A police technical service equips regional bomb-disposal teams. It needs a six-wheeled, remotely driven robot with a manipulator arm. The robot inspects rooms and parked cars and brings a disruptor up to a suspect object while the team stays in cover. Two people lift it out of a van. It must pass narrow doors and aisles and climb kerbs. The operator has to see the tool and the surroundings separately.

Radio may be jammed or forbidden, so the robot also needs a control line that it pays out and takes in. If power fails, the wheels and the loaded arm must stay where they are. Firing must need two separate actions by the operator, and the stop button must disarm it. Police workshops do the servicing with ordinary hand tools and a press.

The existing disruptor cradle slides on a 12 mm square bar and needs 50 mm of its length.

| Item | Target or limit |
|---|---|
| Yearly number | 30 |
| Stowed width, length, height | at most 600, 900, 650 mm |
| Mass | at most 50 kg |
| Tool load at full reach | 3 kg |
| Tool mount, ahead of the front tyres | at least 250 mm |
| Tool mount, above the ground | at least 1.0 m |
| Speed on the flat | at least 0.8 m/s |
| Kerb | 100 mm |
| Control line | at least 60 m |
| Supply on board | 24 V, 400 W |
| Mixed duty on one charge | 1 hour |
| Weather | rain and road spray |
| Parts and shop work | about €15,000 each |

## Design

**What the door, the kerb and 3 kg ask**

The 600 mm door sets the track. The load at full reach sets the shoulder, and the kerb sets the traction drives. I take 40 kg as the design mass. An early count of the pieces comes nearer 45 kg, so I check the drives at 45.

**One motor a side, with chains**

Steered wheels would need room to swing inside 600 mm, so the robot skid-steers. Six wheel motors look simple, but at a kerb one pair may carry almost the whole effort, so each would need full torque. Six gearmotors of 2.56 kg weigh 15.4 kg. Two of them with four chains and six sprockets weigh 7.2 kg. The 8 kg difference would use up the mass limit, and four more motors would hurt the price.

Each side has a 150 W gearmotor giving 12 N m rated, 20 N m peak and 100 rpm. On 190 mm tyres that is π × 0.19 × 100 / 60 = 1.0 m/s. A skid turn at 45 kg and a friction of 0.8 takes about 12 N m a side, so rough concrete draws on the peak.

The axles stand 228.6 mm apart, exactly 24 pitches of 06B chain, so a standard 64-pitch loop fits. At peak torque a chain pulls 20 / 0.0244 = 820 N, under a tenth of its breaking load. Slotted acetal shoes take up wear. The 20 mm steel axles run in pairs of 6004 bearings. The gearmotor hangs on the rear axle and leans on a rubber buffer, so nothing needs aligning.

**A hull that opens on top**

The deck and sides are one bent 4 mm sheet. The floor, nose and rear wall are another, 3 mm thick. Both are 5052, which bends and welds well. A lid with four latches squeezes an 8 mm foam gasket to 5.5 mm on a raised rim. The charging socket lies under the lid, so the lead-acid batteries can only be charged with the hull open to the air.

**Aim with the wheels, lift at the pivot**

A turntable under the arm would add a large bearing, a drive and height. The skid-steered hull already turns on the spot, so the pedestal is a welded 6061 frame on four M8 screws.

With the boom level and out and the head panned straight ahead and tilted 69° down, the tool mount is 898 mm from the shoulder. The load asks 3 × 9.81 × 0.898 = 26 N m. The head, about 1.9 kg at 0.8 m, asks 15 N m, and the tubes about 9. The total is about 50 N m. A size 20 strain wave set gives 52 N m rated and 90 peak. Its motor turns at 8°/s × 160 / 6 = 213 rpm, within its 220, and has a spring brake.

A linear actuator on a 60 mm lever would need 77 mm of stroke for the 80° range. Only 114 mm lie between deck and pivot, too little for that stroke plus nut and motor, so it would lie across the hatch.

**A telescope instead of an elbow**

An elbow puts a drive halfway along the arm. One kilogram at 0.45 m adds 4.4 N m, and the shoulder has under 2 to spare. The telescope's motor sits at the shoulder.

A 25 mm square tube slides 300 mm in a 35 mm one, both 6063 with 2 mm walls. Fully out, the middles of the acetal pads are still 151 mm apart. The inner tube carries about 20 N m at the mouth: 20,000 / 1,308 mm³ = 15 MPa. The outer tube sees about 18 MPa at its root. Stiffness and play decide here, so shims set the pads.

A Tr12 × 2 screw drives the slide. Lifting load, head and tube steeply takes (3 + 1.9 + 1.0) × 9.81 = 58 N plus friction, against 200 N rated. The screw holds itself without a brake.

**One aiming unit, used twice**

The tool head and the survey camera each need pan and tilt. The price aim decides for one design with two motor speeds. Each axis has a 2:1 spur pair and a self-locking 32:1 worm. The head gives 10 N m at 160 / 64 = 2.5 rpm, or 15°/s. With the load centred on its bar, tilt needs 3 × 9.81 × 0.098 = 2.9 N m.

A knock on the tool could dent the 6904 bearings. A tolerance ring between wheel and shaft therefore slips at 18 N m, above the drive's 14 N m peak. The angle sensor reads the shaft, so the position stays known.

The tool mount is a 12 mm square bar, 56 mm long. Its tenon takes the twist and a thumb screw only draws it home. The tool arm carries it 35 mm ahead of the tilt axis. At 60 mm behind that axis it would stand only about 160 mm ahead of the tyres with the tool aimed level, 90 mm too few. It lies 45 mm above the lamp housing, so it goes on after the lamp and comes off before it.

**The line and its mast**

The drum holds 75 m of 3 mm cable. A 30 W flat motor drives it 8:1 at constant torque, so the cable stays taut and can still be pulled off. A bent stainless mast lifts it clear of the wheels.

**Leads and the firing line**

The arm's harness leaves the deck through one 55-pin plug. Leads enter each aiming unit through its hollow pan shaft. Camera leads flex in free loops behind the units.

The firing supply passes the stop button and a key switch. A separate safety controller arms on the operator's code, and the main controller can only fire.

**Making thirty a year**

No mould or die pays at this number. Sheet parts are laser-cut and bent, and the lid is beaded on a turret press. The arm's housings are milled with corner radii that suit ordinary cutters. Shafts are turned. The lead guard is printed in PA12, because its thin trough would be slow to mill. Tyres, chains, bearings, motors, worm wheels and the strain wave set are bought.

**Building and servicing**

The hull is welded and painted first. Axle units are built on the bench: the outboard bearing goes onto the axle before it enters the housing, so no pressing force crosses the balls. Drives, batteries and electronics follow through the hatch, then pedestal, boom, aiming units, reel and wheels. Each aiming unit slides off on its rail once its plug is pulled and one thumb screw is undone.

**Against the brief**

- Stowed size: met, 536 mm wide, about 775 long and 558 high, with the boom in and 9.5° up; 600, 900 and 650 are allowed.
- Mass: to be weighed; 40 to 45 kg expected, of 50. Handholds for the two who lift it must still be drawn.
- 3 kg at full reach: to be tested. With the head straight the shoulder holds about 50 of its 52 N m. With the head panned about 50°, the bar stands 51 mm further out and asks 1.5 N m more. That uses up the reserve, so the arm's parts must be weighed, and a stronger strain wave set fitted if they ask more than 52 N m. A tool whose weight lies further out must be lighter.
- Reach: met. With the tool aimed level and straight ahead the mount is 835 mm from the shoulder and the tyres' front 579 mm, so it stands 835 − 579 = 256 mm ahead of them, 6 more than the least. With the head tilted right down it stands 313 mm ahead. Height: met, about 1.18 m up against 1.0.
- Speed: met, 1.0 m/s for 0.8.
- Kerb: missed on very grippy ground, where 100 mm asks an estimated 21.7 N m a side against 20. There the limit is about 80 mm. With the 3 kg load aboard it asks 21.7 × 48 / 45 = 23.1 N m, so the gearmotors must be exchanged for ones that give 26 N m peak at 100 rpm. Their room in the hull and their weight have to be checked, and the chains and wheel keys at that torque. Ordinary ground is to be tested.
- Line: met, 75 m less three turns that stay on, where 60 m would do. On a nearly empty drum it winds at about 0.8 m/s, so the operator must reverse slowly.
- 24 V: met, by two 12 V batteries in series. 400 W: to be tested. Driving with shoulder and reel adds up to 355 W of motor ratings, but all axes together make 444 W. The controller must hold the robot's whole draw to 400 W, so axes will slow down when many run at once; that limit isn't in the model yet.
- One hour: to be tested, from 24 V × 12 Ah = 288 Wh. Emptied in an hour, lead-acid gives about 60% of that, so the duty may average some 170 W; its draw has to be worked out.
- Rain and spray: to be tested.
- Holding without power: provided for by brakes, screw and worms; the brakes' grip is to be tested.
- Separate views: met, with one camera on the tool arm and one beside the shoulder.
- Servicing with hand tools and a press: to be tested.
- Firing: provided for, with key and code before the fire command and the stop in series; the circuit is to be tested.
- Cradle: met, 56 mm of bar for the 50 it needs. Whether the cradle clears the lamp housing, 45 mm under the bar, is to be tested.
- Yearly number: met, with no tooling that thirty could not carry.
- Cost: not costed; quotes and shop hours must be added up against the €15,000. Two traction motors, one aiming unit design, cut sheet and bought drive parts serve it.

Three points need care. The slim mast tip bends the cable on a radius of 3 mm, where it should have at least five diameters, 15 mm. The cable wears there, so the tip needs a wider mouth or a roller. The survey camera's loop can brush the boom at some angles and must be guided clear. The controller must narrow the tilt ranges where a tool or camera could meet the boom.

**Open points**

The model below still lacks:

- The stronger gearmotors, the new mast tip, a guide for the survey camera's loop, the handholds and the controller's 400 W limit: hold up release.

design.py (build123d, millimetres) builds the pieces and their assembly, and ends with product, the parts list, where each made piece names the folder of its shop programs. Its other words: bodies: what moves as one, the first standing still; joins: how the copies of a body hold; joints: a tree, each at 0 in the pose drawn; stops: copies that meet at the end of a range; couples: gears, screws, belts and cables; rolls: how it runs on the floor; cables: drawn only; order: each copy with the way it comes from, and how far; show: about six seconds of the product at work; along: threaded on before the wire is fixed; yearly: how many are made in a year; spec: the ratings, loads, sizes and flows of such a product; drives: what moves each axis; tools: tool points with their payload. Part 1 of 5:

FILE: design.py
"""Six-wheeled bomb-disposal robot: skid-steered hull, telescopic boom, two aiming units and a cable reel."""
import math

from build123d import *


X, Y, Z = Vector(1, 0, 0), Vector(0, 1, 0), Vector(0, 0, 1)  # to the robot's left, to its rear, up
CUT = Mode.SUBTRACT

# ISO metric threads: pitch, clearance hole, cap head, key
THREADS = {2: (0.4, 2.4, 3.8, 1.5), 3: (0.5, 3.4, 5.5, 2.5), 4: (0.7, 4.5, 7, 3), 5: (0.8, 5.5, 8.5, 4), 6: (1, 6.6, 10, 5), 8: (1.25, 9, 13, 6)}
# Ball bearings: bore, outside, width
B6004, B6805, B6804, B6904, B608, B706 = (20, 42, 12), (25, 37, 7), (20, 32, 7), (20, 37, 9), (8, 22, 7), (6, 17, 6)
# DIN 471 circlips by shaft: groove diameter, thickness, width of the ring, lug height, lug width, plier hole, gap
CIRCLIPS = {8: (7.6, 0.8, 1.5, 3.2, 2.4, 1.2, 1.8), 20: (19, 1.2, 2.6, 4, 4, 2, 3.6), 25: (23.9, 1.2, 3, 4.4, 4, 2, 4.2)}
# DIN 6885 keys by width: depth in the shaft, depth in the hub
KEYS = {2: (1.2, 1.0), 6: (3.5, 2.8)}
SLIP, LEAD_IN, FLAT = 0.04, 0.4, 0.5  # play off a shaft, chamfer of seats and shaft ends, flat of a small shaft
BEARING_FIT, SMALL_FIT = 0.01, 0.006  # interference of a bearing in its seat and on its shaft; on a shaft under 10 (k5)
LEAD_HOLE, LEAD_D, NOTCH = 5.5, 3, 6  # hole for a bush, a lead that runs outside, side of a notch for its grommet
SMALL_PLUG, SMALL_PLUG_L, CLIP_REACH, CLIP_T = 10, 18, 6, 1.5  # M10 x 1 sockets and their plugs; a lead clip from its screw to the lead, and its foot
FLEX_R, LAMP_LOOP_Y, SURVEY_LOOP_Y = 15, 95, 92  # each camera's lead flexes in a loop behind its aiming unit: its bends, and how far it lies behind the pan axis
CLIP_TURN = -30  # the tool arm's clip is turned on its screw, so that the lead has room to bend beside the case
SENSOR_D, SENSOR_EAR, SENSOR_T = 6, 7.5, 2.5  # angle sensors: barrel, from it to the screw, flange
CLINCH_NUTS = {4: (5.4, 7.9, 2), 6: (8.7, 11, 4)}  # self-clinching nuts by thread: hole, body, height

# Running gear
CHAIN_PITCH, CHAIN_ROLLER, CHAIN_PLATE, CHAIN_W = 9.525, 6.35, 8.2, 13.5  # ISO 606 06B-1
SPROCKET_TEETH, SPROCKET_L, SPROCKET_T = 16, 25, 5.3
SPROCKET_R = CHAIN_PITCH / 2 / math.sin(math.pi / SPROCKET_TEETH)
AXLE_PITCH, AXLE_Z, AXLE_D = 24 * CHAIN_PITCH, 95, 20
AXLE_YS = (-AXLE_PITCH, 0, AXLE_PITCH)
TYRE_R, TYRE_W, TYRE_MID, TREAD, LUGS, LUG_W, LUG_SWEEP = 95, 112, 59, 4.5, 26, 11, 19  # TYRE_MID: from the hull's side
RIM_IN_R, RIM_OUT_R, RIM_WALL, RIM_ENDS, RIM_DISC = 60, 41, 2.5, (10, 108), (46, 64)
HOUSING_SPIGOT, HOUSING_FLANGE, HOUSING_T, HOUSING_L, HOUSING_PCD = 52, 62, 12, 44, 68
AXLE_BEARINGS, SEAL_AT, COLLAR_D = (-4, 22), 36, 25
SPROCKET_AT, WHEEL_KEY_AT, SPROCKET_KEY_AT, DRIVE_KEY_AT = -42, 55, -29.5, -80  # along the axle
GEARBOX_X, GEARBOX_W, GEARBOX_YS, GEARBOX_ZS, GEARBOX_HUB, GEARBOX_PITCH, SHAFT_SCREW_X = 70, 62, (-36, 29), (-29, 53), 10, 40, 104
TORQUE_ARM_T, BUFFER_X, BUFFER_Y, BUFFER_D, BUFFER_H = 4, 56, AXLE_PITCH - 85, 40, 20  # a gearmotor hangs on its axle, and leans on a rubber buffer that gives 0.6 at peak torque
SHOE_Y, SHOE_Z, SHOE_HOLES, SHOE_W, SHOE_PAD_T, SHOE_TRAVEL = 122, 134, (-15, 15), 33, 8, 13  # chain tensioners

# Hull
HULL_X, HULL_T, DECK_Z, BELLY_Z, BELLY_T = 153, 4, 163, 60, 3
HORN_Y, HORN_X, HORN_R, NOSE_Y, REAR_Y, RELIEF_Y = -268, 75, 18, -217, 264, -209
INNER_X, FLOOR_Z, ROOF_Z = HULL_X - HULL_T, BELLY_Z + BELLY_T, DECK_Z - HULL_T
LID_X, LID_L, LID_Y, LID_Z, LID_T, LID_SKIRT = 143, 310, -17, 193, 2, 26
BEAD_X, BEAD_Y, BEAD_W, BEAD_H, BEAD_GAP = 99, 102, 3, 2, 10
COAMING_X, COAMING_L, COAMING_H, HATCH_X, HATCH_L, GASKET_T = 139.5, 298, 22.5, 131, 286, 8
LATCH_YS, LATCH_Z, LATCH_HOLES = (-130, 97), 146, (-11, 11)
HOOK_XS, HOOK_TIP, HOOK_W, HOOK_T, SKIRT_RIVETS, SKIRT_RIVET_Z = (115, 129), 152, 14, 2, (-89, 0, 89), 172
HORN_COVER, HORN_SEAT, SEAT_AT = (-266, -221, 70, 158), (-20, 20, -18, 18), (-246, 140)
SEAT_HOLES, COVER_HOLES = [(a * 14, b * 12) for a in (-1, 1) for b in (-1, 1)], [(-252, 77), (-229, 77)]
WHIP_AT, STUB_AT, ELBOW_AT = (-129, -211), (135, 244), (-112, 182)
DECK_PLUGS = [(x, 247) for x in (64, 0, -42, -84)]  # reel motor; tether, shoulder sensor and shoulder motor
STUB_KNEE, STUB_ROD, STUB_LEAN, STUB_TURN = 28, 50, 32, -54  # the video aerial's knuckle leans its rod clear of the reel
STOP_AT, ISOLATOR_AT, ARMING_AT, VENT_AT = (0, 128), (-14, 87), (19, 87), (27, 136)  # on the rear wall

# Supply and electronics
BATTERY, BATTERY_Y, TRAY_T, STRAP_W, STRAP_SCREW_X, STRAP_GAP, BATTERY_PAD_T = (98, 151, 95), -78, 2, 30, 114, 4, 6
SHELF_Z, SHELF_X, SHELF_YS = 155, 126, (8, 124)
CHARGER_AT = (-115, -16)  # under the lid, so that the batteries can only be charged with the hull open to the air
PILLARS = [(a * 30, y) for a in (-1, 1) for y in (16, 116)]
BOARD, BOARD_AT, BOARD_LIFT = (136, 100, 1.6), (-12, 66), 6
BOARD_HOLES = [(a * 63, b * 45) for a in (-1, 1) for b in (-1, 1)]
DRIVER_AT, RADIO_AT, MODULE_HOLES = (92, 66), (-104, 66), (-44, 44)
CONTACTOR_Y, CONTACTOR_HOLES, FUSE_HOLES = 50, [(-24, 0), (24, 0)], [(-36, 0), (36, 0)]
REEL_DRIVER_AT, REEL_DRIVER_HOLES = (72, 24), [(-29, 0), (29, 0)]

# Pedestal and shoulder
FOOT_X, FOOT_YS, FOOT_T, FOOT_BOLT_X, FOOT_BOLT_YS = 68, (170, 236), 8, 56, (182, 216)
FOOT_Z = DECK_Z + FOOT_T
FOOT_BOLTS = [(a * FOOT_BOLT_X, y) for y in FOOT_BOLT_YS for a in (1, -1)]
CHEEK_X, CHEEK_T, CHEEK_Y, KNEE_Z, WEB_T = 19, 8, 174, 232, 6
REAR_WEB_Y, PAD_RELIEF = 214, (6, 3)  # the deck pad's edges are stepped over the traction motors: width, depth
PIVOT_Y, PIVOT_Z, BOOM_ANGLE, BOOM_TOP_ANGLE = 255, 277, 9.5, 80
DRIVE_X = -CHEEK_X - CHEEK_T  # face of the gear housing; its pieces run from here along -x
GEAR_CASE, GEAR_CASE_L, GEAR_EAR_T, MOTOR_FLANGE_T, SHELF_NOSE = 78, 66, 12, 8, 51
EAR_HOLES, EAR_DOWELS = [(-48, -27), (-31, -48), (-8, -48)], [(-44, -41), (-19.5, -49)]  # from the pivot
FLANGE_HOLES = [(a * 29.5, b * 29.5) for a in (-1, 1) for b in (-1, 1)]
SHOULDER_BEARINGS, CUP_AT, CUP_L, RING_D, RING_W, RING_PCD, CUP_PCD = (0, 15), 32, 21.3, 70, 7.5, 62, 24  # size 20 high-torque strain wave set, its cup held by eight M5 screws
RING_AT, SHOULDER_RINGS, GENERATOR_L, SHOULDER_SHAFT_L = CUP_AT + CUP_L, (B6805[2], SHOULDER_BEARINGS[1] - 1.3), 12.2, 20
SHOULDER_MAGNET, SHOULDER_SENSOR_AT, SHOULDER_SENSOR_L = (33.5, 4), (B6805[2] + SHOULDER_BEARINGS[1]) / 2, 19.5  # between the bearings

# Boom: its frame lies on the shoulder axis, y to the rear along the boom
BOOM_Z, OUTER, INNER, TUBE_WALL, SLEEVE, SLEEVE_WALL, SLEEVE_R = 38, 35, 25, 2, 38.1, 1.4, 5.5
MOUTH_Y, SLEEVE_Y, TIE_Y, SOCKET_Y, TIP_Y, STROKE = -464, -370, -384, 22, -484, 300
COLLAR, COLLAR_L, SADDLE_YS, SADDLE_W, UNDER_SLEEVE, WIPER_T = 40, 20, (-444, -416), 43, 24, 3
ROOT_YS, ROOT_LOW, ROOT_HIGH, ROOT_ZS, HUB_R, HUB_X = (-10, 84), 23, 29, (15, 54, 102), 18, 17.6
ROOT_SCREWS, ROOT_DOG = [(8, BOOM_Z - 10.5), (8, BOOM_Z + 10.5)], (2.5, 2.2)  # ISO 4028 dog point: diameter, length
FRONT_HOLES = [(a * 24.5, z) for a in (-1, 1) for z in (62.5, 97.5)]
BACK_HOLES = [(a * x, z) for a in (-1, 1) for x, z in ((24.5, 97.5), (18.5, 19.5))]
LUG_AT, LUG_TOP, LUG_WAY_Z, LUG_X, LUG_L, LUG_R = (40, 34), 75, 68, 51, 24, 10
SCREW_TEETH, MOTOR_TEETH, SCREW_D, SCREW_LEAD, SCREW_BEARING_Y, GEAR_ROOM_Y, MOTOR_FACE_Y = 34, 42, 12, 2, 55, 72, 66  # module 1
MOTOR_Z, SCREW_GEAR_Y = BOOM_Z + (SCREW_TEETH + MOTOR_TEETH) / 2, SCREW_BEARING_Y + 2 * B608[2]
NUT_L, NUT_SCREW_Y, PAD, PAD_SHIM, PAD_RAMP, PAD_PEGS, PEG_D = 50, -20, (16, 30, 2.4), 0.5, 1, (-8, 8), 8
PAD_YS = (MOUTH_Y + 19, SOCKET_Y - 16)
SCREW_END_Y, TIP_SCREW_YS = SOCKET_Y - NUT_L - STROKE, (TIP_Y + 6, TIP_Y + 15)

# Quick-release clamp: a steel rail under each aiming unit slides in a T-slot
CLAMP_W, CLAMP_H, CLAMP_L, RAIL_W, RAIL_NECK, RAIL_T, RAIL_LIP, RAIL_HOLES = 28, 28, 46, 18, 12, 6, 3, (-15, 1)
RAIL_NOSE, RAIL_STOP, RAIL_TAPER, RAIL_RAMP = 21, 3, 1.5, 1  # lead-ins at the nose
CLAMP_FLOOR, AIM_FOOT_T, TAB_SCREW_L, LOCK_THREAD, LOCK_DOG = 17, 8, 14, 13.5, (3.5, 2.5)
LOCKS, LOCK_Z = [(-1, -16), (1, 16)], -RAIL_LIP - RAIL_T / 2  # lock screws of head and camera: side, y
HEAD_CLAMP, HEAD_PAN = (0, -519, 51), (0, 19)  # top middle of the clamp in the boom's frame; pan axis from there
CAMERA_CLAMP, CAMERA_PAN, CAMERA_CLAMP_HOLES = (-82, 227, PIVOT_Z + GEAR_CASE / 2 + CLAMP_H), (-41, 20), (-15, 7)
HEAD_PLUG, CAMERA_PLUG, COIL_R = (29, 32, -4), (-37, -9, -8.5), 7

# Aiming unit: its frame lies on the pan axis, under the case
AIM_XS, AIM_H, AIM_YS = (-60, 42), 76, (-37, -29, -22, 26)  # faces of cover, plate, case and back
AIM_STEP, TILT_FACE, TILT_Z, AIM_FLOOR_Y = (-40, 54), -66, 32, 17.5  # the case's side under its step, and its room
WORM_MODULE, WORM_PITCH_R, WORM_L, WORM_NECK, WORM_BACKLASH = 1.25, 7.5, 20, 9, 0.1  # ZA worm to DIN 3975, one start, 4.8 degrees: self-locking
WHEEL_TEETH, WHEEL_R, WHEEL_W, WHEEL_AT, WHEEL_RECESS = 32, 21.75, 10, 38, 2.5  # 500 N on the teeth at 10 N m, 350 MPa to DIN 3996
WHEEL_PITCH_R, WORM_LEAD = WORM_MODULE * WHEEL_TEETH / 2, math.pi * WORM_MODULE
WORM_CENTRES, WHEEL_ROOM_R = WHEEL_PITCH_R + WORM_PITCH_R, WHEEL_R + 0.85
SPUR_MODULE, SPUR_TEETH, PINION_TEETH, SPUR_W, SPUR_Y, SPUR_SHAFT, AIM_MOTOR_Y, AIM_MOTOR_L = 0.6, 40, 20, 3.5, -29.5, 5, -25.5, 70
SPUR_CENTRES = SPUR_MODULE * (SPUR_TEETH + PINION_TEETH) / 2
WORMS = [(WORM_CENTRES, WHEEL_AT), (TILT_FACE + WHEEL_AT, TILT_Z + WORM_CENTRES)]  # pan, tilt: (x, z)
AIM_MOTOR_D, AIM_MOTOR_ANGLES = 16, (130, -10)  # each motor as seen from its worm, from x toward z
AIM_MOTORS = [(x + SPUR_CENTRES * math.cos(math.radians(a)), z + SPUR_CENTRES * math.sin(math.radians(a))) for (x, z), a in zip(WORMS, AIM_MOTOR_ANGLES)]
AIM_MOTOR_HOLES = [(AIM_MOTORS[0][0] + a, AIM_MOTORS[0][1]) for a in (-6.2, 6.2)] + [(AIM_MOTORS[1][0], AIM_MOTORS[1][1] + a) for a in (-6.2, 6.2)]
AIM_BEARINGS, AIM_FLANGE_OUT, AIM_PCD, AIM_BORE, AIM_SEAL_AT, AIM_COLLAR_R = (5.5, 20.5), 5, 26, 14, 2, 12.6  # C0 3.7 kN; 3.2 kN on the inner bearing when the clutch slips
AIM_GAP, AIM_SHOULDER, TILT_FLANGE = AIM_BEARINGS[0] + B6904[2], AIM_BEARINGS[1] + B6904[2], TILT_FACE - AIM_FLANGE_OUT  # where a shaft's two bearings end; the tilt shaft's outer face
CLUTCH_D, CLUTCH_W, CLUTCH_FIT = 22, 10, 0.04  # a tolerance ring carries each worm wheel's torque, and slips at 18 N m when the tool is knocked
AIM_MAGNET, AIM_SENSOR_AT, AIM_SENSOR_L = (32, 4), (AIM_GAP + AIM_BEARINGS[1]) / 2, 10
AIM_SENSORS, SENSOR_LEADS_AT = [(0, AIM_SENSOR_AT), (TILT_FACE + AIM_SENSOR_AT, TILT_Z)], (2.5, 51)
AIM_SENSOR_HOLES = [(-SENSOR_EAR, AIM_SENSOR_AT), (AIM_SENSORS[1][0], TILT_Z - SENSOR_EAR)]
WINDOW_R = AIM_MOTOR_D / 2 + 0.3
WINDOW = (AIM_MOTORS[1][0] - WINDOW_R, AIM_MOTORS[0][0] + WINDOW_R, AIM_MOTORS[0][1] - WINDOW_R, AIM_MOTORS[1][1] + WINDOW_R)  # both motors pass the case's back here, into the hood
ANVIL_HOLE = 10  # behind each worm, for the anvil that backs its rear bearing's inner ring; the hood's flange closes it
HOOD_FLANGE, HOOD_T, HOOD_WALL, HOOD_LOW, HOOD_YS = (-36, 35, 13, 74), 3, 2, 21, (45, 48, 50.5)  # y: floor behind the sockets, floor behind the motors, back
HOOD_HOLES, AIM_SOCKETS = [(-17.5, 17), (30, 17), (30, 68), (-14, 70.5)], [(-11, 33), (9, 33)]  # sockets of the camera and of the firing line
GUARD_XS, GUARD_ZS, GUARD_T, GUARD_HOLES, JUNCTION_Z = (-6, 7.4), (24.5, 44, 49), 2, [(-7, 28), (7, 28)], 37
AIM_COVER_HOLES = [(-56, 4), (-23, 4), (38, 4), (38, 72), (1, 72), (-56, 72)]
AIM_SHAFT_END, COVER_PLUGS, PLUG_PITCH, BRACKET_T = WHEEL_AT + WHEEL_W / 2 + 0.3, [(22.5, 35.5), (-25, 54.5)], 0.75, 12
AIM_BRIGHT_HOLES, AIM_PLATE_HOLES, AIM_DOWELS = [(-44, 54), (22, 16.5)], [(-46, 9), (34, 19), (33, 66), (-52, 49.5)], [(-54, 12), (34, 56)]
DOWEL_SLOT, DOWEL_LEAD_IN = (4, 3 + SLIP), 0.3  # the plate takes its lower dowel in a slot, which points at the upper one: length, width
DOWEL_WAY = (Vector(AIM_DOWELS[1]) - Vector(AIM_DOWELS[0])).normalized()
ARM_XS, ARM_PIN, ARM_HOLES, ARM_SOCKET, ARM_CLIP, ARM_BOSS_D = (-84, -76), (-35, 124), [(-41, 41), (-43, 16)], (-95, -33, 50), (-80, 19, 32), 36
PIN_SIDE, PIN_L, TENON = 12, 56, (12, 8, 5.8)
LAMP_BOX, LAMP_LENS, LAMP_X, LAMP_SCREW, LAMP_WAY_Z = (-41, 9, -77, 8, 23), -29, -4, (-42, 9), 15.5  # from the stem: x, y and height
LAMP_COVER, LAMP_COVER_T, LAMP_COVER_HOLES, LAMP_PANEL = (-72.5, 5, 1.5, 21.5), 2, [(-68.5, 5), (-12, 18.5)], (-64, -16, 7.5, 16)
SURVEY_SOCKET, SURVEY_BLOCK, SURVEY_BOX, STEM_D, LAMP_STEM, SURVEY_STEM, STEM_GRIP = (-81, -33, 65), 24, (24, -10, 40), 12, 32, 17, 7  # STEM_GRIP: lock screw to the stem's end

# Reel and mast
REEL_Y, REEL_Z, REEL_R, DRUM_D, DRUM_XS, DRUM_PCD, FLANGE_T, FLANGE_RIM = 283, 287, 71, 60, (91.5, 168.5), 48, 2.5, 5
REEL_MODULE, REEL_TEETH, REEL_PINION_TEETH, REEL_GEAR_W, REEL_MOTOR_ANGLE = 0.8, 136, 17, 5.5, 20
REEL_MOTOR_D, REEL_MOTOR_L, REEL_SHAFT, REEL_ROOM = 42, 28, 5, 35  # a flat motor without a gearhead, and the depth of its room
REEL_CENTRES = REEL_MODULE * (REEL_TEETH + REEL_PINION_TEETH) / 2
REEL_MOTOR = (REEL_Y - REEL_CENTRES * math.cos(math.radians(REEL_MOTOR_ANGLE)), REEL_Z - REEL_CENTRES * math.sin(math.radians(REEL_MOTOR_ANGLE)))
REEL_BOX, REEL_XS, LEG_AT = (197, 250, 242, 290), (32, 40, 74, 79, 86), (218, 202)  # x: leg, box, plate, its floor, its rim
REEL_BOX_HOLES, REEL_INNER_HOLE, SPINDLE_PCD, SPINDLE_FLANGE_T, SPINDLE_END, REEL_BEARING_XS = [(204, 249), (204, 283)], (244, 284), 34, 3, 157, (91.5, 146.5)
KNOB_R, KNOB_ANGLE, KNOB_SEAT, CAP_D, CAP_BOSS_R, CAP_FORK, LEAD_GROOVE_Z = 47, 227, 15, 72, 8, (4, 10), SPINDLE_END + 7
DRUM_POCKET, DRUM_POCKET_R, DRUM_PLUG_R, DRUM_CLIP_AT, ROTOR_BUSH = (-9.5, 10.5, 99.5, 145), 16.8, 23, 113, (8, 4)  # the tether's plug and clip, under the first layer
MAST_D, MAST_WALL, MAST_BORE, MAST_FOOT, MAST_RISE, MAST_RUNS, MAST_BEND, MAST_BEND_R = 16, 1.5, 13.3, (130, 372, 269), 53, (45, 104), 48, 150
MAST_WAY = Vector(0, math.cos(math.radians(MAST_RISE)), math.sin(math.radians(MAST_RISE)))
TIP_BORE, TIP_NOSE, TIP_ENDS, TIP_ROUNDS = 4, 12.4, (-12, 20), (3, 1)  # the tether runs over rounded mouths: inner and outer radius
HOLDER_HOLES, HOLDER_ENDS, MAST_SCREW_AT, MAST_DOG = (1, 15), (-8, 22), 12, (3.5, 1.4)  # along the mast from its foot


# ---------------------------------------------------------------- sketches and features
def at_x(x):
    return Plane.YZ.offset(x)


def at_y(y):
    """Sketch plane in x and z that faces forward."""
    return Plane.XZ.offset(-y)


def at_z(z):
    return Plane.XY.offset(z)


def on(plane, spots):
    return [plane.from_local_coords(spot) for spot in spots]


def ring(pcd, count, start=0, centre=(0, 0)):
    turns = [math.radians(start + 360 * k / count) for k in range(count)]
    return [(centre[0] + pcd / 2 * math.cos(a), centre[1] + pcd / 2 * math.sin(a)) for a in turns]


def moved(spots, by):
    return [(u + by[0], v + by[1], *rest) for u, v, *rest in spots]


def outline(plane, corners):
    """A face through the corners (u, v) or (u, v, radius)."""
    if sum(a[0] * b[1] - b[0] * a[1] for a, b in zip(corners, corners[1:] + corners[:1])) < 0:
        corners = corners[::-1]
    points, turns, edges = [Vector(c[0], c[1]) for c in corners], [], []
    for k, corner in enumerate(corners):
        p, r = points[k], corner[2] if len(corner) > 2 else 0
        back, ahead = (points[k - 1] - p).normalized(), (points[(k + 1) % len(points)] - p).normalized()
        half = math.radians(back.get_angle(ahead)) / 2
        turns.append((p + back * r / math.tan(half), p + (back + ahead).normalized() * (r / math.sin(half) - r), p + ahead * r / math.tan(half)) if r else (p,))
    for turn, following in zip(turns, turns[1:] + turns[:1]):
        if len(turn) == 3:
            edges.append(Edge.make_three_point_arc(*turn))
        if (following[0] - turn[-1]).length > 1e-6:
            edges.append(Edge.make_line(turn[-1], following[0]))
    return Face(Wire(edges)).moved(plane.location)


def oblong(plane, u0, u1, v0, v1, r=0):
    return outline(plane, [(u0, v0, r), (u1, v0, r), (u1, v1, r), (u0, v1, r)])


def square(plane, side, r=0, centre=(0, 0)):
    return oblong(plane, centre[0] - side / 2, centre[0] + side / 2, centre[1] - side / 2, centre[1] + side / 2, r)


def discs(plane, d, spots=((0, 0),)):
    return [Face(Wire.make_circle(d / 2, Plane(p, z_dir=plane.z_dir))) for p in on(plane, spots)]


def both(corners):
    """Half an outline, completed by its mirror image in u."""
    return corners + [(-u, *rest) for u, *rest in corners[::-1]]


def section(corners):
    """Half section (radius, z) of a piece that is turned about z."""
    return outline(Plane.XZ, corners)


def groove(shaft, z):
    """Corners of a DIN 471 groove that begins at z."""
    floor, t = CIRCLIPS[round(shaft)][:2]
    return [(shaft / 2, z), (floor / 2, z), (floor / 2, z + t + 0.1), (shaft / 2, z + t + 0.1)]


def teeth(module, count, z=0, helix=0, backlash=None):
    """Involute teeth of 20 degrees, one on +x; the usual backlash is a tenth of the module."""
    r = module * count / 2 / math.cos(math.radians(helix))
    base, root, tip = r * math.cos(math.radians(20)), r - 1.25 * module, r + module
    involute = lambda q: math.tan(math.acos(base / q)) - math.acos(base / q)
    half = lambda q: math.pi / 2 / count - (backlash or module / 10) / 2 / r + involute(r) - involute(max(q, base))
    low, edges = max(base, root), []
    for k in range(count):
        spot = lambda q, side, k=k: Vector(q, 0, z).rotate(Axis.Z, math.degrees(2 * math.pi * k / count + side * half(q)))
        edges += [Edge.make_three_point_arc(spot(low, -1), spot(r, -1), spot(tip, -1)), Edge.make_three_point_arc(spot(tip, -1), spot(tip, 0), spot(tip, 1)),
                  Edge.make_three_point_arc(spot(tip, 1), spot(r, 1), spot(low, 1)), Edge.make_line(spot(root, 1), spot(root, -1, k + 1))]
        if low > root:
            edges += [Edge.make_line(spot(root, -1), spot(low, -1)), Edge.make_line(spot(low, 1), spot(root, 1))]
    return Face(Wire.combine(edges)[0])


def hole(points, way, steps):
    """Cuts holes of the half section steps: (radius, depth)."""
    tool = Solid.revolve(outline(Plane.XZ, [(0, 0), *steps]), 360, Axis.Z)
    add([tool.moved(Plane(p, z_dir=way).location) for p in points], mode=CUT)


def hole_end(d, depth, blind):
    return [(d / 2, depth), (0, depth + blind * d / 2 / math.tan(math.radians(70)))]


def drilled(points, way, d, depth, blind=False):
    hole(points, way, [(d / 2, 0), *hole_end(d, depth, blind)])


def cleared(points, way, size, depth, sunk=False, counter=0):
    """Clearance holes: plain, countersunk for ISO 10642, or counterbored so deep for ISO 4762."""
    d, wide = THREADS[size][1], THREADS[size][2] + 0.5
    mouth = [(1.12 * size, 0), (d / 2, 1.12 * size - d / 2)] if sunk else [(wide / 2, 0), (wide / 2, counter), (d / 2, counter)] if counter else [(d / 2, 0)]
    hole(points, way, mouth + hole_end(d, depth, False))


def tapped(points, way, size, depth, blind=True, pitch=None):
    pitch = pitch or THREADS[size][0]
    pilot = [((size - pitch) / 2, depth), *hole_end(size - pitch, depth + 2 * pitch, True)] if blind else [(0, depth)]
    hole(points, way, [(size / 2, 0), (size / 2, depth), *pilot])


def reamed(points, way, d, depth, blind=False):
    pilot = [(d / 2 - 0.1, depth), *hole_end(d - 0.2, depth + 1, True)] if blind else [(0, depth)]
    hole(points, way, [(d / 2 + 0.3, 0), (d / 2, 0.3), (d / 2, depth), *pilot])


def seat(points, way, d, depth):
    """A bored seat with a lead-in and a flat shoulder."""
    hole(points, way, [(d / 2 + LEAD_IN, 0), (d / 2, LEAD_IN), (d / 2, depth), (0, depth)])


def keyseat(shaft, width, length, z):
    """Sketch of a DIN 6885 keyseat's floor in a shaft along z, on its +x side."""
    return oblong(at_x(shaft / 2 - KEYS[width][0]), -width / 2, width / 2, z - length / 2, z + length / 2, width / 2)


def d_hole(shaft):
    """Corners of the broached hole for a shaft whose flat lies on +x."""
    r, flat = shaft / 2 + SLIP, shaft / 2 - FLAT + SLIP / 2
    start = math.acos(flat / r)
    return [(r * math.cos(a), r * math.sin(a)) for a in (start + 2 * (math.pi - start) * k / 24 for k in range(25))]


def keyway(plane, bore, width):
    """Sketch of a DIN 6885 keyway in a hub, along the plane's u."""
    return oblong(plane, 0, bore / 2 + KEYS[width][1], -width / 2, width / 2)


HOUSING_HOLES = ring(HOUSING_PCD, 4, 45)
HORN_HOLES = moved(SEAT_HOLES, SEAT_AT) + COVER_HOLES
AIM_HOLES = ring(AIM_PCD, 4, 45)
LEG_HOLES = ring(22, 3, 90, LEG_AT)
REEL_MOTOR_HOLES, REEL_LEAD_AT = ring(22, 3, REEL_MOTOR_ANGLE, REEL_MOTOR), (REEL_XS[2] - NOTCH / 2, REEL_MOTOR[0], REEL_BOX[2])
GEARBOX_SPOTS = [(a * GEARBOX_PITCH / 2, b * GEARBOX_PITCH / 2) for a in (-1, 1) for b in (-1, 1)]
BUFFERS, FLOOR_PLUGS, STRAP_HOLES = both([(BUFFER_X, BUFFER_Y)]), both([(SHAFT_SCREW_X, AXLE_PITCH)]), both([(STRAP_SCREW_X, BATTERY_Y)])
FLOOR_HOLES = moved(CONTACTOR_HOLES, (0, CONTACTOR_Y)) + moved(REEL_DRIVER_HOLES, REEL_DRIVER_AT) + PILLARS
MAST_HOLES = [(MAST_FOOT[1] + s * MAST_WAY.Y, MAST_FOOT[2] + s * MAST_WAY.Z) for s in HOLDER_HOLES]


# ---------------------------------------------------------------- hull
def make_hull_top():
    """Deck and both sides, bent from one blank."""
    with BuildPart() as part:
        extrude(outline(at_y(REAR_Y), both([(HULL_X, DECK_Z, 2 * HULL_T), (HULL_X, BELLY_Z), (INNER_X, BELLY_Z), (INNER_X, ROOF_Z, HULL_T)])), REAR_Y - HORN_Y)
        extrude(outline(at_x(-HULL_X), [(HORN_Y, BELLY_Z, HORN_R), (REAR_Y, BELLY_Z, 2 * BELLY_T), (REAR_Y, DECK_Z), (HORN_Y, DECK_Z)]), 2 * HULL_X, mode=Mode.INTERSECT)
        extrude(outline(at_z(ROOF_Z), both([(HORN_X, HORN_Y), (HORN_X, NOSE_Y, 2)])), HULL_T, mode=CUT)
        extrude(oblong(at_z(ROOF_Z), -HATCH_X, HATCH_X, LID_Y - HATCH_L / 2, LID_Y + HATCH_L / 2, 8), HULL_T, mode=CUT)
        extrude(discs(at_z(ROOF_Z), THREADS[8][1], FOOT_BOLTS), HULL_T, mode=CUT)
        axles = [(y, AXLE_Z) for y in AXLE_YS]
        extrude(discs(at_x(-HULL_X), HOUSING_SPIGOT + 0.3, axles), 2 * HULL_X, mode=CUT)
        tapped(on(at_z(DECK_Z), [WHIP_AT, STUB_AT, *DECK_PLUGS]), -Z, SMALL_PLUG, HULL_T, False, 1)
        tapped(on(at_z(DECK_Z), [ELBOW_AT]), -Z, 22, HULL_T, False, 1)
        for side in (1, -1):
            drilled(on(at_x(side * HULL_X), [h for axle in axles for h in moved(HOUSING_HOLES, axle)]), -X * side, CLINCH_NUTS[6][0], HULL_T)
            tapped(on(at_x(side * HULL_X), [(y + d, LATCH_Z) for y in LATCH_YS for d in LATCH_HOLES]), -X * side, 3, HULL_T, False)
    return part.part


def belly_wall(front, radius):
    """Side view of the floor with a wall at the rear and one at the front."""
    t = BELLY_T
    return [(front, ROOF_Z), (front, BELLY_Z, radius), (REAR_Y, BELLY_Z, 2 * t), (REAR_Y, ROOF_Z), (REAR_Y - t, ROOF_Z), (REAR_Y - t, FLOOR_Z, t), (front + t, FLOOR_Z, radius - t), (front + t, ROOF_Z)]


def make_belly():
    """Floor, nose, rear wall and the fronts of both horns."""
    with BuildPart() as part:
        extrude(outline(at_x(-HORN_X), belly_wall(NOSE_Y, 2 * BELLY_T)), 2 * HORN_X)
        for x in (HORN_X, -INNER_X):
            extrude(outline(at_x(x), belly_wall(HORN_Y, HORN_R)), INNER_X - HORN_X)
        for x in (HORN_X, -HORN_X - HULL_T):  # reliefs, which the horn cheeks close
            extrude(oblong(at_x(x), HORN_Y, RELIEF_Y, BELLY_Z, ROOF_Z), HULL_T, mode=CUT)
        extrude(outline(at_y(REAR_Y), both([(INNER_X, ROOF_Z, HULL_T), (INNER_X, BELLY_Z)])), REAR_Y - HORN_Y, mode=Mode.INTERSECT)
        floor = at_z(BELLY_Z)
        extrude(discs(floor, THREADS[8][1], BUFFERS), BELLY_T, mode=CUT)
        tapped(on(floor, FLOOR_PLUGS), Z, SMALL_PLUG, BELLY_T, False, 1)  # a key reaches the gearmotors' set screws here
        extrude(discs(floor, THREADS[4][1], FLOOR_HOLES), BELLY_T, mode=CUT)
        drilled(on(floor, STRAP_HOLES), Z, CLINCH_NUTS[4][0], BELLY_T)
        for at, d in ((STOP_AT, 22.3), (ISOLATOR_AT, 16.2), (ARMING_AT, 16.2), (VENT_AT, 16.2)):  # IEC 60947 22 mm button, 16 mm panel parts
            extrude(discs(at_y(REAR_Y), d, [at]), BELLY_T, mode=CUT)
    return part.part


def make_horn_cheek():
    with BuildPart() as part:
        extrude(outline(at_x(0), [(HORN_Y, BELLY_Z, HORN_R), (RELIEF_Y, BELLY_Z), (RELIEF_Y, ROOF_Z), (HORN_Y, ROOF_Z)]), HULL_T)
        extrude(oblong(at_x(0), -258, -226, 84, 118, 6), HULL_T, mode=CUT)  # window to the front sprocket
        tapped(on(at_x(HULL_T), HORN_HOLES), -X, 3, HULL_T, False)
    return part.part


def make_coaming():
    """Half of the rim round the hatch."""
    x, y, t = COAMING_X, COAMING_L / 2, LID_T
    with BuildPart() as part:
        extrude(outline(at_z(0), [(0, -y), (x, -y, 3 * t), (x, y, 3 * t), (0, y), (0, y - t), (x - t, y - t, 2 * t), (x - t, t - y, 2 * t), (0, t - y)]), COAMING_H)
    return part.part


def make_deck_pad():
    """Doubler under the pedestal, stepped 2 clear of the traction motors."""
    width, depth = PAD_RELIEF
    with BuildPart() as part:
        extrude(oblong(at_z(0), -FOOT_X, FOOT_X, FOOT_YS[0], FOOT_YS[1] - 8, 6), FOOT_T)
        extrude([oblong(at_z(0), x, x + width, *FOOT_YS) for x in (-FOOT_X, FOOT_X - width)], depth, mode=CUT)
        tapped(on(at_z(FOOT_T), FOOT_BOLTS), -Z, 8, FOOT_T, False)
    return part.part


def lid_beads():
    """Middle, length and angle of each bead. The crossing one is in two parts."""
    reach, angle = math.hypot(BEAD_X, BEAD_Y), math.degrees(math.atan2(BEAD_Y, BEAD_X))
    share = (reach + BEAD_GAP) / 2 / reach
    return [((0, 0), 2 * reach, angle)] + [((s * share * BEAD_X, -s * share * BEAD_Y), reach - BEAD_GAP, -angle) for s in (1, -1)]


def make_lid():
    x, y, t = LID_X, LID_L / 2, LID_T
    channel = lambda u: both([(u, 0, 2 * t), (u, -LID_SKIRT), (u - t, -LID_SKIRT), (u - t, -t, t)])
    with BuildPart() as part:
        extrude(outline(at_y(y - 2 * t), channel(x)), 2 * y - 4 * t)
        extrude(outline(at_x(2 * t - x), channel(y)), 2 * x - 4 * t)
        for middle, length, angle in lid_beads():
            for z, mode in ((0, Mode.ADD), (-t, CUT)):
                with BuildSketch(at_z(z)):
                    with Locations(middle):
                        SlotOverall(length + 2 * BEAD_H, BEAD_W + 2 * BEAD_H, rotation=angle)
                extrude(amount=BEAD_H, taper=45, mode=mode)
        extrude(discs(at_z(-t), 3.1, both([(u, v - LID_Y) for u in HOOK_XS for v in LATCH_YS])), t, mode=CUT)
        extrude(discs(at_y(y), 3.1, [(u, SKIRT_RIVET_Z - LID_Z) for u in SKIRT_RIVETS]), 2 * y, mode=CUT)
    return part.part


def make_lid_strip():
    """Rubbing strip inside the lid's front and rear skirts."""
    with BuildPart() as part:
        extrude(oblong(at_z(0), -100, 100, -5, 7, 2), 1.5)
        extrude(discs(at_z(0), 3.1, [(u, 0) for u in SKIRT_RIVETS]), 1.5, mode=CUT)
    return part.part


def make_lid_gasket():
    """Closed-cell foam frame, which the coaming squeezes from 8 to 5.5. It reaches the skirts, so it covers the rim wherever the lid sits."""
    x, y = LID_X - LID_T, LID_L / 2 - LID_T
    with BuildPart() as part:
        extrude(oblong(at_z(0), -x, x, -y, y, 5), GASKET_T)
        extrude(oblong(at_z(0), 9 - x, x - 9, 11 - y, y - 11, 5), GASKET_T, mode=CUT)
    return part.part


def make_lid_hook():
    t, start, rise = HOOK_T, HOOK_XS[0] - 7, 5
    lean = t * math.tan(math.radians(22.5))
    with BuildPart() as part:
        extrude(outline(at_y(HOOK_W / 2), [(start, 0), (HOOK_TIP, 0, 2 * t), (HOOK_TIP + rise, rise), (HOOK_TIP + rise - t * 0.5 ** 0.5, rise + t * 0.5 ** 0.5), (HOOK_TIP - lean, t, t), (start, t)]), HOOK_W)
        half = [(start, HOOK_W / 2, 6), (LID_X - 2, HOOK_W / 2, 2), (LID_X + 1, 2.5), (HOOK_TIP + 10, 2.5)]
        extrude(outline(at_z(0), half + [(u, -v, *r) for u, v, *r in half[::-1]]), 10, mode=Mode.INTERSECT)
        extrude(discs(at_z(0), 3.1, [(u, 0) for u in HOOK_XS]), t, mode=CUT)
    return part.part


def make_horn_cover():
    with BuildPart() as part:
        extrude(oblong(at_x(0), *HORN_COVER, 8), BELLY_T)
        extrude(discs(at_x(0), THREADS[3][1], HORN_HOLES) + discs(at_x(0), THREADS[5][1], [SEAT_AT]), BELLY_T, mode=CUT)
    return part.part


def make_horn_seat():
    """Trunnion seat for front attachments."""
    with BuildPart() as part:
        extrude(oblong(at_z(0), *HORN_SEAT, 6), 6)
        extrude(discs(at_z(6), 22), -1.5, mode=CUT)
        tapped([(0, 0, 4.5)], -Z, 5, 4.5, False)
        cleared(on(at_z(6), SEAT_HOLES), -Z, 3, 6, sunk=True)
    return part.part


# ---------------------------------------------------------------- running gear: z runs outward from the hull's side
def make_axle_housing():
    r, c, (inner, outer), w = (B6004[1] - BEARING_FIT) / 2, LEAD_IN, AXLE_BEARINGS, B6004[2]
    spigot, barrel, corner = HOUSING_SPIGOT / 2, 24.5, 41.5
    with BuildPart() as part:
        revolve(section([(r + c, inner), (spigot - c, inner), (spigot, inner + c), (spigot, 0), (corner, 0), (corner, HOUSING_T), (barrel, HOUSING_T), (barrel, HOUSING_L - c), (barrel - c, HOUSING_L),
                         (r + c, HOUSING_L), (r, HOUSING_L - c), (r, outer), (r - 2.5, outer), (r - 2.5, inner + w), (r, inner + w), (r, inner + c)]), Axis.Z)
        extrude(square(at_z(inner), HOUSING_FLANGE, 7), HOUSING_L - inner, mode=Mode.INTERSECT)
        cleared(on(at_z(HOUSING_T), HOUSING_HOLES), -Z, 6, HOUSING_T)
    return part.part


def axle(start, keys, grooves=()):
    r, c, end, collar = (AXLE_D + BEARING_FIT) / 2, 0.8, RIM_DISC[1] - 0.5, AXLE_BEARINGS[1] + B6004[2]
    slim, clip = AXLE_D / 2 - SLIP / 4, groove(2 * r, AXLE_BEARINGS[0] - 1.3)
    with BuildPart() as part:
        revolve(section([(0, start), (slim - c, start), (slim, start + c), *[corner for z in grooves for corner in groove(2 * slim, z)], (slim, clip[0][1]), *clip[1:], (r, collar), (COLLAR_D / 2 - 1, collar), (COLLAR_D / 2, collar + 1),
                         (COLLAR_D / 2, RIM_DISC[0] - 1), (COLLAR_D / 2 - 1, RIM_DISC[0]), (slim, RIM_DISC[0]), (slim, end - c), (slim - c, end), (0, end)]), Axis.Z)
        tapped([(0, 0, end)], -Z, 8, 17)
        for z, length in keys:
            extrude(keyseat(AXLE_D, 6, length, z), 6, mode=CUT)
    return part.part


def make_stub_axle():
    return axle(SPROCKET_AT - 4, [(WHEEL_KEY_AT, 14), (SPROCKET_KEY_AT, 20)], [SPROCKET_AT - 1.3])


def make_drive_axle():
    """Runs on through the gearmotor's hollow shaft."""
    return axle(GEARBOX_X - HULL_X - 20, [(WHEEL_KEY_AT, 14), (SPROCKET_KEY_AT, 20), (DRIVE_KEY_AT, 20)])


def make_rim():
    (start, end), (back, front), big, small, w, r = RIM_ENDS, RIM_DISC, RIM_IN_R, RIM_OUT_R, RIM_WALL, AXLE_D / 2
    with BuildPart() as part:
        revolve(section([(big - w, start), (big, start), (big, back + 3), (big - 1, back + 4), (small, back + 4), (small, end - 1), (small - 1, end), (small - w, end), (small - w, front),
                         (r + LEAD_IN, front), (r, front - LEAD_IN), (r, back + LEAD_IN), (r + LEAD_IN, back), (big - w, back)]), Axis.Z)
        extrude(keyway(at_z(back), AXLE_D, 6), front - back, mode=CUT)
        drilled(on(at_z(back), ring(54, 6, 30)), Z, 18, front - back)  # lightening
    return part.part


def make_sprocket_spacer():
    """Sets a sprocket in line with its chain."""
    length, bore, r = AXLE_BEARINGS[0] - 1.3 - SPROCKET_AT - SPROCKET_L, AXLE_D / 2 + 0.25, COLLAR_D / 2
    with BuildPart() as part:
        revolve(section([(bore, 0), (r - 0.3, 0), (r, 0.3), (r, length - 0.3), (r - 0.3, length), (bore, length)]), Axis.Z)
    return part.part


def torque_arm(side):
    """From the gearbox's inner face forward to its buffer; the origin is the axle on that face."""
    t, y, low, half = TORQUE_ARM_T, BUFFER_Y - AXLE_PITCH, FLOOR_Z + BUFFER_H - AXLE_Z, GEARBOX_PITCH / 2 + 8
    tab, knee = BUFFER_X - GEARBOX_X + GEARBOX_W / 2, low + 2 * t
    with BuildPart() as part:
        extrude(outline(at_x(0), [(half, -half, 6), (half, half, 6), (-half, half, 10), (y - 14, knee + 12, 6), (y - 14, knee), (y + 22, knee, 6), (-half, -half, 10)]), -side * t)
        extrude(outline(at_y(y + 14), [(side * u, *rest) for u, *rest in [(-t, knee + 1), (-t, low, 2 * t), (tab + 12, low), (tab + 12, low + t), (0, low + t, t), (0, knee + 1)]]), 28)
        extrude(discs(at_x(0), 36) + discs(at_x(0), THREADS[6][1], GEARBOX_SPOTS), -side * t, mode=CUT)
        extrude(discs(at_z(low), THREADS[8][1], [(side * tab, y)]), t, mode=CUT)
    return part.part


def make_left_torque_arm():
    return torque_arm(1)


def make_right_torque_arm():
    return torque_arm(-1)


def make_shoe_pad():
    """Welded inside the hull's side; the shoe's screws move to the lower holes when a worn chain has used up its slots."""
    with BuildPart() as part:
        extrude(oblong(at_z(0), -26, 26, -SHOE_TRAVEL - 8, 10, 3), SHOE_PAD_T)
        tapped(on(at_z(SHOE_PAD_T), [(u, v) for v in (0, -SHOE_TRAVEL) for u in SHOE_HOLES]), -Z, 5, SHOE_PAD_T, False)
    return part.part


def make_chain_shoe():
    """Tensioner on a chain's upper run, set in its slots."""
    low = AXLE_Z + SPROCKET_R + CHAIN_PLATE / 2 + 0.05 - SHOE_Z
    with BuildPart() as part:
        extrude(outline(at_z(0), both([(25, SHOE_TRAVEL + 7, 3), (25, low, 14)])), SHOE_W)
        for u in SHOE_HOLES:
            extrude(oblong(at_z(0), u - 3, u + 3, -3, SHOE_TRAVEL + 3, 3), SHOE_W, mode=CUT)
    return part.part


# ---------------------------------------------------------------- supply and electronics
def make_battery_tray():
    t, y = TRAY_T, BATTERY[1] / 2 + 2 * TRAY_T + 0.5
    with BuildPart() as part:
        extrude(outline(at_x(-BATTERY[0]), both([(y, 0, 2 * t), (y, 20), (y - t, 20), (y - t, t, t)])), 2 * BATTERY[0])
        extrude(oblong(at_z(0), -STRAP_SCREW_X - 10, STRAP_SCREW_X + 10, -STRAP_W / 2, STRAP_W / 2, 3), t)
        extrude(discs(at_z(0), THREADS[4][1], both([(STRAP_SCREW_X, 0)])), t, mode=CUT)
    return part.part


def make_battery_strap():
    t, x, h = TRAY_T, BATTERY[0] + 1, BATTERY[2] + STRAP_GAP
    with BuildPart() as part:
        extrude(outline(at_y(STRAP_W / 2), both([(x + t, h + t, 2 * t), (x + t, t, t), (STRAP_SCREW_X + 10, t), (STRAP_SCREW_X + 10, 0), (x, 0, 2 * t), (x, h, t)])), STRAP_W)
        extrude(discs(at_z(0), THREADS[4][1], both([(STRAP_SCREW_X, 0)]) + FUSE_HOLES), h + t, mode=CUT)
    return part.part


def make_battery_pad():
    with BuildPart() as part:
        extrude(oblong(at_z(0), -90, 90, -STRAP_W / 2, STRAP_W / 2, 3), BATTERY_PAD_T)
        extrude(discs(at_z(0), 12, FUSE_HOLES), BATTERY_PAD_T, mode=CUT)
    return part.part


def make_electronics_shelf():
    (front, back), (x, y) = SHELF_YS, CHARGER_AT
    with BuildPart() as part:
        extrude(outline(at_z(0), [(SHELF_X, front, 5), (SHELF_X, back, 5), (-SHELF_X, back, 5), (-SHELF_X, y - 13, 5), (x + 11, y - 13, 5), (x + 11, front, 3)]), BELLY_T)
        extrude(discs(at_z(0), 16.2, [CHARGER_AT]), BELLY_T, mode=CUT)
        extrude(discs(at_z(0), THREADS[4][1], PILLARS), BELLY_T, mode=CUT)
        extrude(oblong(at_z(0), -50, 26, 46, 86, 10), BELLY_T, mode=CUT)
        extrude(oblong(at_z(0), -22, 22, SHELF_YS[1] - 14, SHELF_YS[1] + 14, 4), BELLY_T, mode=CUT)  # the leads' way down
        modules = [(at[0], at[1] + d) for at in (DRIVER_AT, RADIO_AT) for d in MODULE_HOLES]
        tapped(on(at_z(BELLY_T), moved(BOARD_HOLES, BOARD_AT) + modules), -Z, 3, BELLY_T, False)
    return part.part


def make_control_board():
    with BuildPart() as part:
        extrude(oblong(at_z(0), -BOARD[0] / 2, BOARD[0] / 2, -BOARD[1] / 2, BOARD[1] / 2), BOARD[2])
        extrude(discs(at_z(0), 3.2, BOARD_HOLES), BOARD[2], mode=CUT)
    return part.part


# ---------------------------------------------------------------- pedestal and shoulder
def make_pedestal_foot():
    with BuildPart() as part:
        extrude(oblong(at_z(0), -FOOT_X, FOOT_X, *FOOT_YS, 6), FOOT_T)
        extrude(discs(at_z(0), THREADS[8][1], FOOT_BOLTS), FOOT_T, mode=CUT)
    return part.part

def cheek_outline(head):
    return [(FOOT_YS[1] - 4, FOOT_Z), (CHEEK_Y, FOOT_Z), (CHEEK_Y, KNEE_Z, 10), *head, (PIVOT_Y + 8, PIVOT_Z - 60, 20)]


def make_near_cheek():
    with BuildPart() as part:
        extrude(outline(at_x(0), cheek_outline([(PIVOT_Y - 25, PIVOT_Z + 13.5, 15), (PIVOT_Y + 14.5, PIVOT_Z + 13.5, 13.5)])), CHEEK_T)
        seat([(0, PIVOT_Y, PIVOT_Z)], X, 14, CHEEK_T)
        tapped(on(at_x(0), LEG_HOLES), X, 5, CHEEK_T, False)
    return part.part


def make_far_cheek():
    """Carries the gear housing."""
    with BuildPart() as part:
        extrude(outline(at_x(0), cheek_outline([(PIVOT_Y - 40, PIVOT_Z - 3, 8), (PIVOT_Y + 8, PIVOT_Z - 33, 8)])), CHEEK_T)
        tapped(on(at_x(0), moved(EAR_HOLES, (PIVOT_Y, PIVOT_Z))), X, 6, CHEEK_T, False)
        reamed(on(at_x(0), moved(EAR_DOWELS, (PIVOT_Y, PIVOT_Z))), X, 5, CHEEK_T)
    return part.part


def make_pedestal_web():
    with BuildPart() as part:
        extrude(oblong(at_y(0), -CHEEK_X, CHEEK_X, FOOT_Z, KNEE_Z + 2), -WEB_T)
        extrude(oblong(at_y(0), -12, 12, FOOT_Z + 20, KNEE_Z - 4, 6), -WEB_T, mode=CUT)  # the harness's way in
    return part.part


def make_gear_housing():
    """Its origin is the shoulder axis on the face that meets the cheek."""
    h, face, end = GEAR_CASE / 2, at_x(0), at_x(-GEAR_CASE_L)
    with BuildPart() as part:
        extrude(outline(face, [(-SHELF_NOSE, h, 2), (-SHELF_NOSE, h - 12, 3), (-h, h - 22, 10), (-h, -h, 16), (h, -h, 16), (h, h, 16)]), -GEAR_CASE_L)
        extrude(outline(face, [(-h, -10), (-56, -21, 7), (-53, -56, 14), (0, -56, 7), (12, -h), (0, 0)]), -GEAR_EAR_T)
        extrude(discs(at_x(-SHOULDER_BEARINGS[1] - B6805[2]), 53), -GEAR_CASE_L, mode=CUT)  # room for the cup
        seat([(-SHOULDER_BEARINGS[1] - B6805[2], 0, 0)], X, B6805[1] - BEARING_FIT, SHOULDER_BEARINGS[1] + B6805[2])
        hole([(0, 0, 0)], -X, [(B6805[1] / 2 + LEAD_IN, 0), (B6805[1] / 2 - 1, LEAD_IN + 1), (0, LEAD_IN + 1)])
        for z in SHOULDER_RINGS:  # snap ring grooves between the bearings
            extrude(discs(at_x(-z), B6805[1] + 0.8), -1.3, mode=CUT)
        seat([(-GEAR_CASE_L, 0, 0)], X, RING_D, GEAR_CASE_L - RING_AT)
        tapped(on(at_x(-RING_AT), ring(RING_PCD, 12, 15)), X, 3, 6)
        tapped(on(end, FLANGE_HOLES), X, 4, 8)
        cleared(on(face, EAR_HOLES), -X, 6, GEAR_EAR_T)
        reamed(on(face, EAR_DOWELS), -X, 5, GEAR_EAR_T)
        tapped(on(at_z(h), [(CAMERA_CLAMP[0] - DRIVE_X, CAMERA_CLAMP[1] - PIVOT_Y + d) for d in CAMERA_CLAMP_HOLES]), -Z, 4, 7.2)
        drilled([(-SHOULDER_SENSOR_AT, h, 0)], -Y, SENSOR_D + 0.1, SHOULDER_SENSOR_L + 2)  # the angle sensor
        tapped([(-SHOULDER_SENSOR_AT - SENSOR_EAR, h, 0)], -Y, 3, 7)
    return part.part


def make_motor_flange():
    t = MOTOR_FLANGE_T
    with BuildPart() as part:
        extrude(square(at_z(0), GEAR_CASE, 16), t)
        extrude(discs(at_z(0), RING_D - SLIP), -1.5)
        extrude(discs(at_z(-1.5), 40), 4, mode=CUT)
        seat([(0, 0, t)], -Z, 18, t - 2.5)
        cleared(on(at_z(2.5), ring(28, 4, 45)), Z, 3, t - 2.5, sunk=True)
        cleared(on(at_z(t), FLANGE_HOLES), -Z, 4, t, counter=4)
    return part.part


def make_shoulder_shaft():
    """z runs from the gear housing's face toward the motor."""
    c, hub, end, back = LEAD_IN, DRIVE_X + HUB_X, 2 * DRIVE_X - 1, SHOULDER_BEARINGS[1] + B6805[2]
    pin, key_seat, r = 6 - SLIP / 2, 10 - SLIP / 4, (B6805[0] + BEARING_FIT) / 2
    with BuildPart() as part:
        revolve(section([(0, end), (pin - c, end), (pin, end + c), (pin, hub - 2 * HUB_X + 0.3), (key_seat - c, hub - 2 * HUB_X + 0.3), (key_seat, hub - 2 * HUB_X + 0.3 + c), (key_seat, hub), (r - c, hub), (r, hub + c),
                         *groove(2 * r, -1.3), (r, back), (14.2, back), (14.2, back + 1), (16, back + 1), (16, CUP_AT), (8 - SLIP / 2, CUP_AT), (8 - SLIP / 2, CUP_AT + 3 - c), (8 - c, CUP_AT + 3), (0, CUP_AT + 3)]), Axis.Z)
        extrude(keyseat(20, 6, 32, DRIVE_X), 6, mode=CUT)
        tapped(on(at_z(CUP_AT), ring(CUP_PCD, 8)), -Z, 5, 7)
    return part.part


def make_cup_washer():
    """Spreads the screws' load on the flexspline."""
    with BuildPart() as part:
        extrude(discs(at_z(0), 34), 2)
        extrude(discs(at_z(0), 12) + discs(at_z(0), THREADS[5][1], ring(CUP_PCD, 8)), 2, mode=CUT)
    return part.part


# ---------------------------------------------------------------- boom, in the boom's frame
def root_outline():
    low, step, top = ROOT_ZS
    return both([(ROOT_HIGH, top, 3), (ROOT_HIGH, step), (ROOT_LOW, step), (ROOT_LOW, low, 3)])
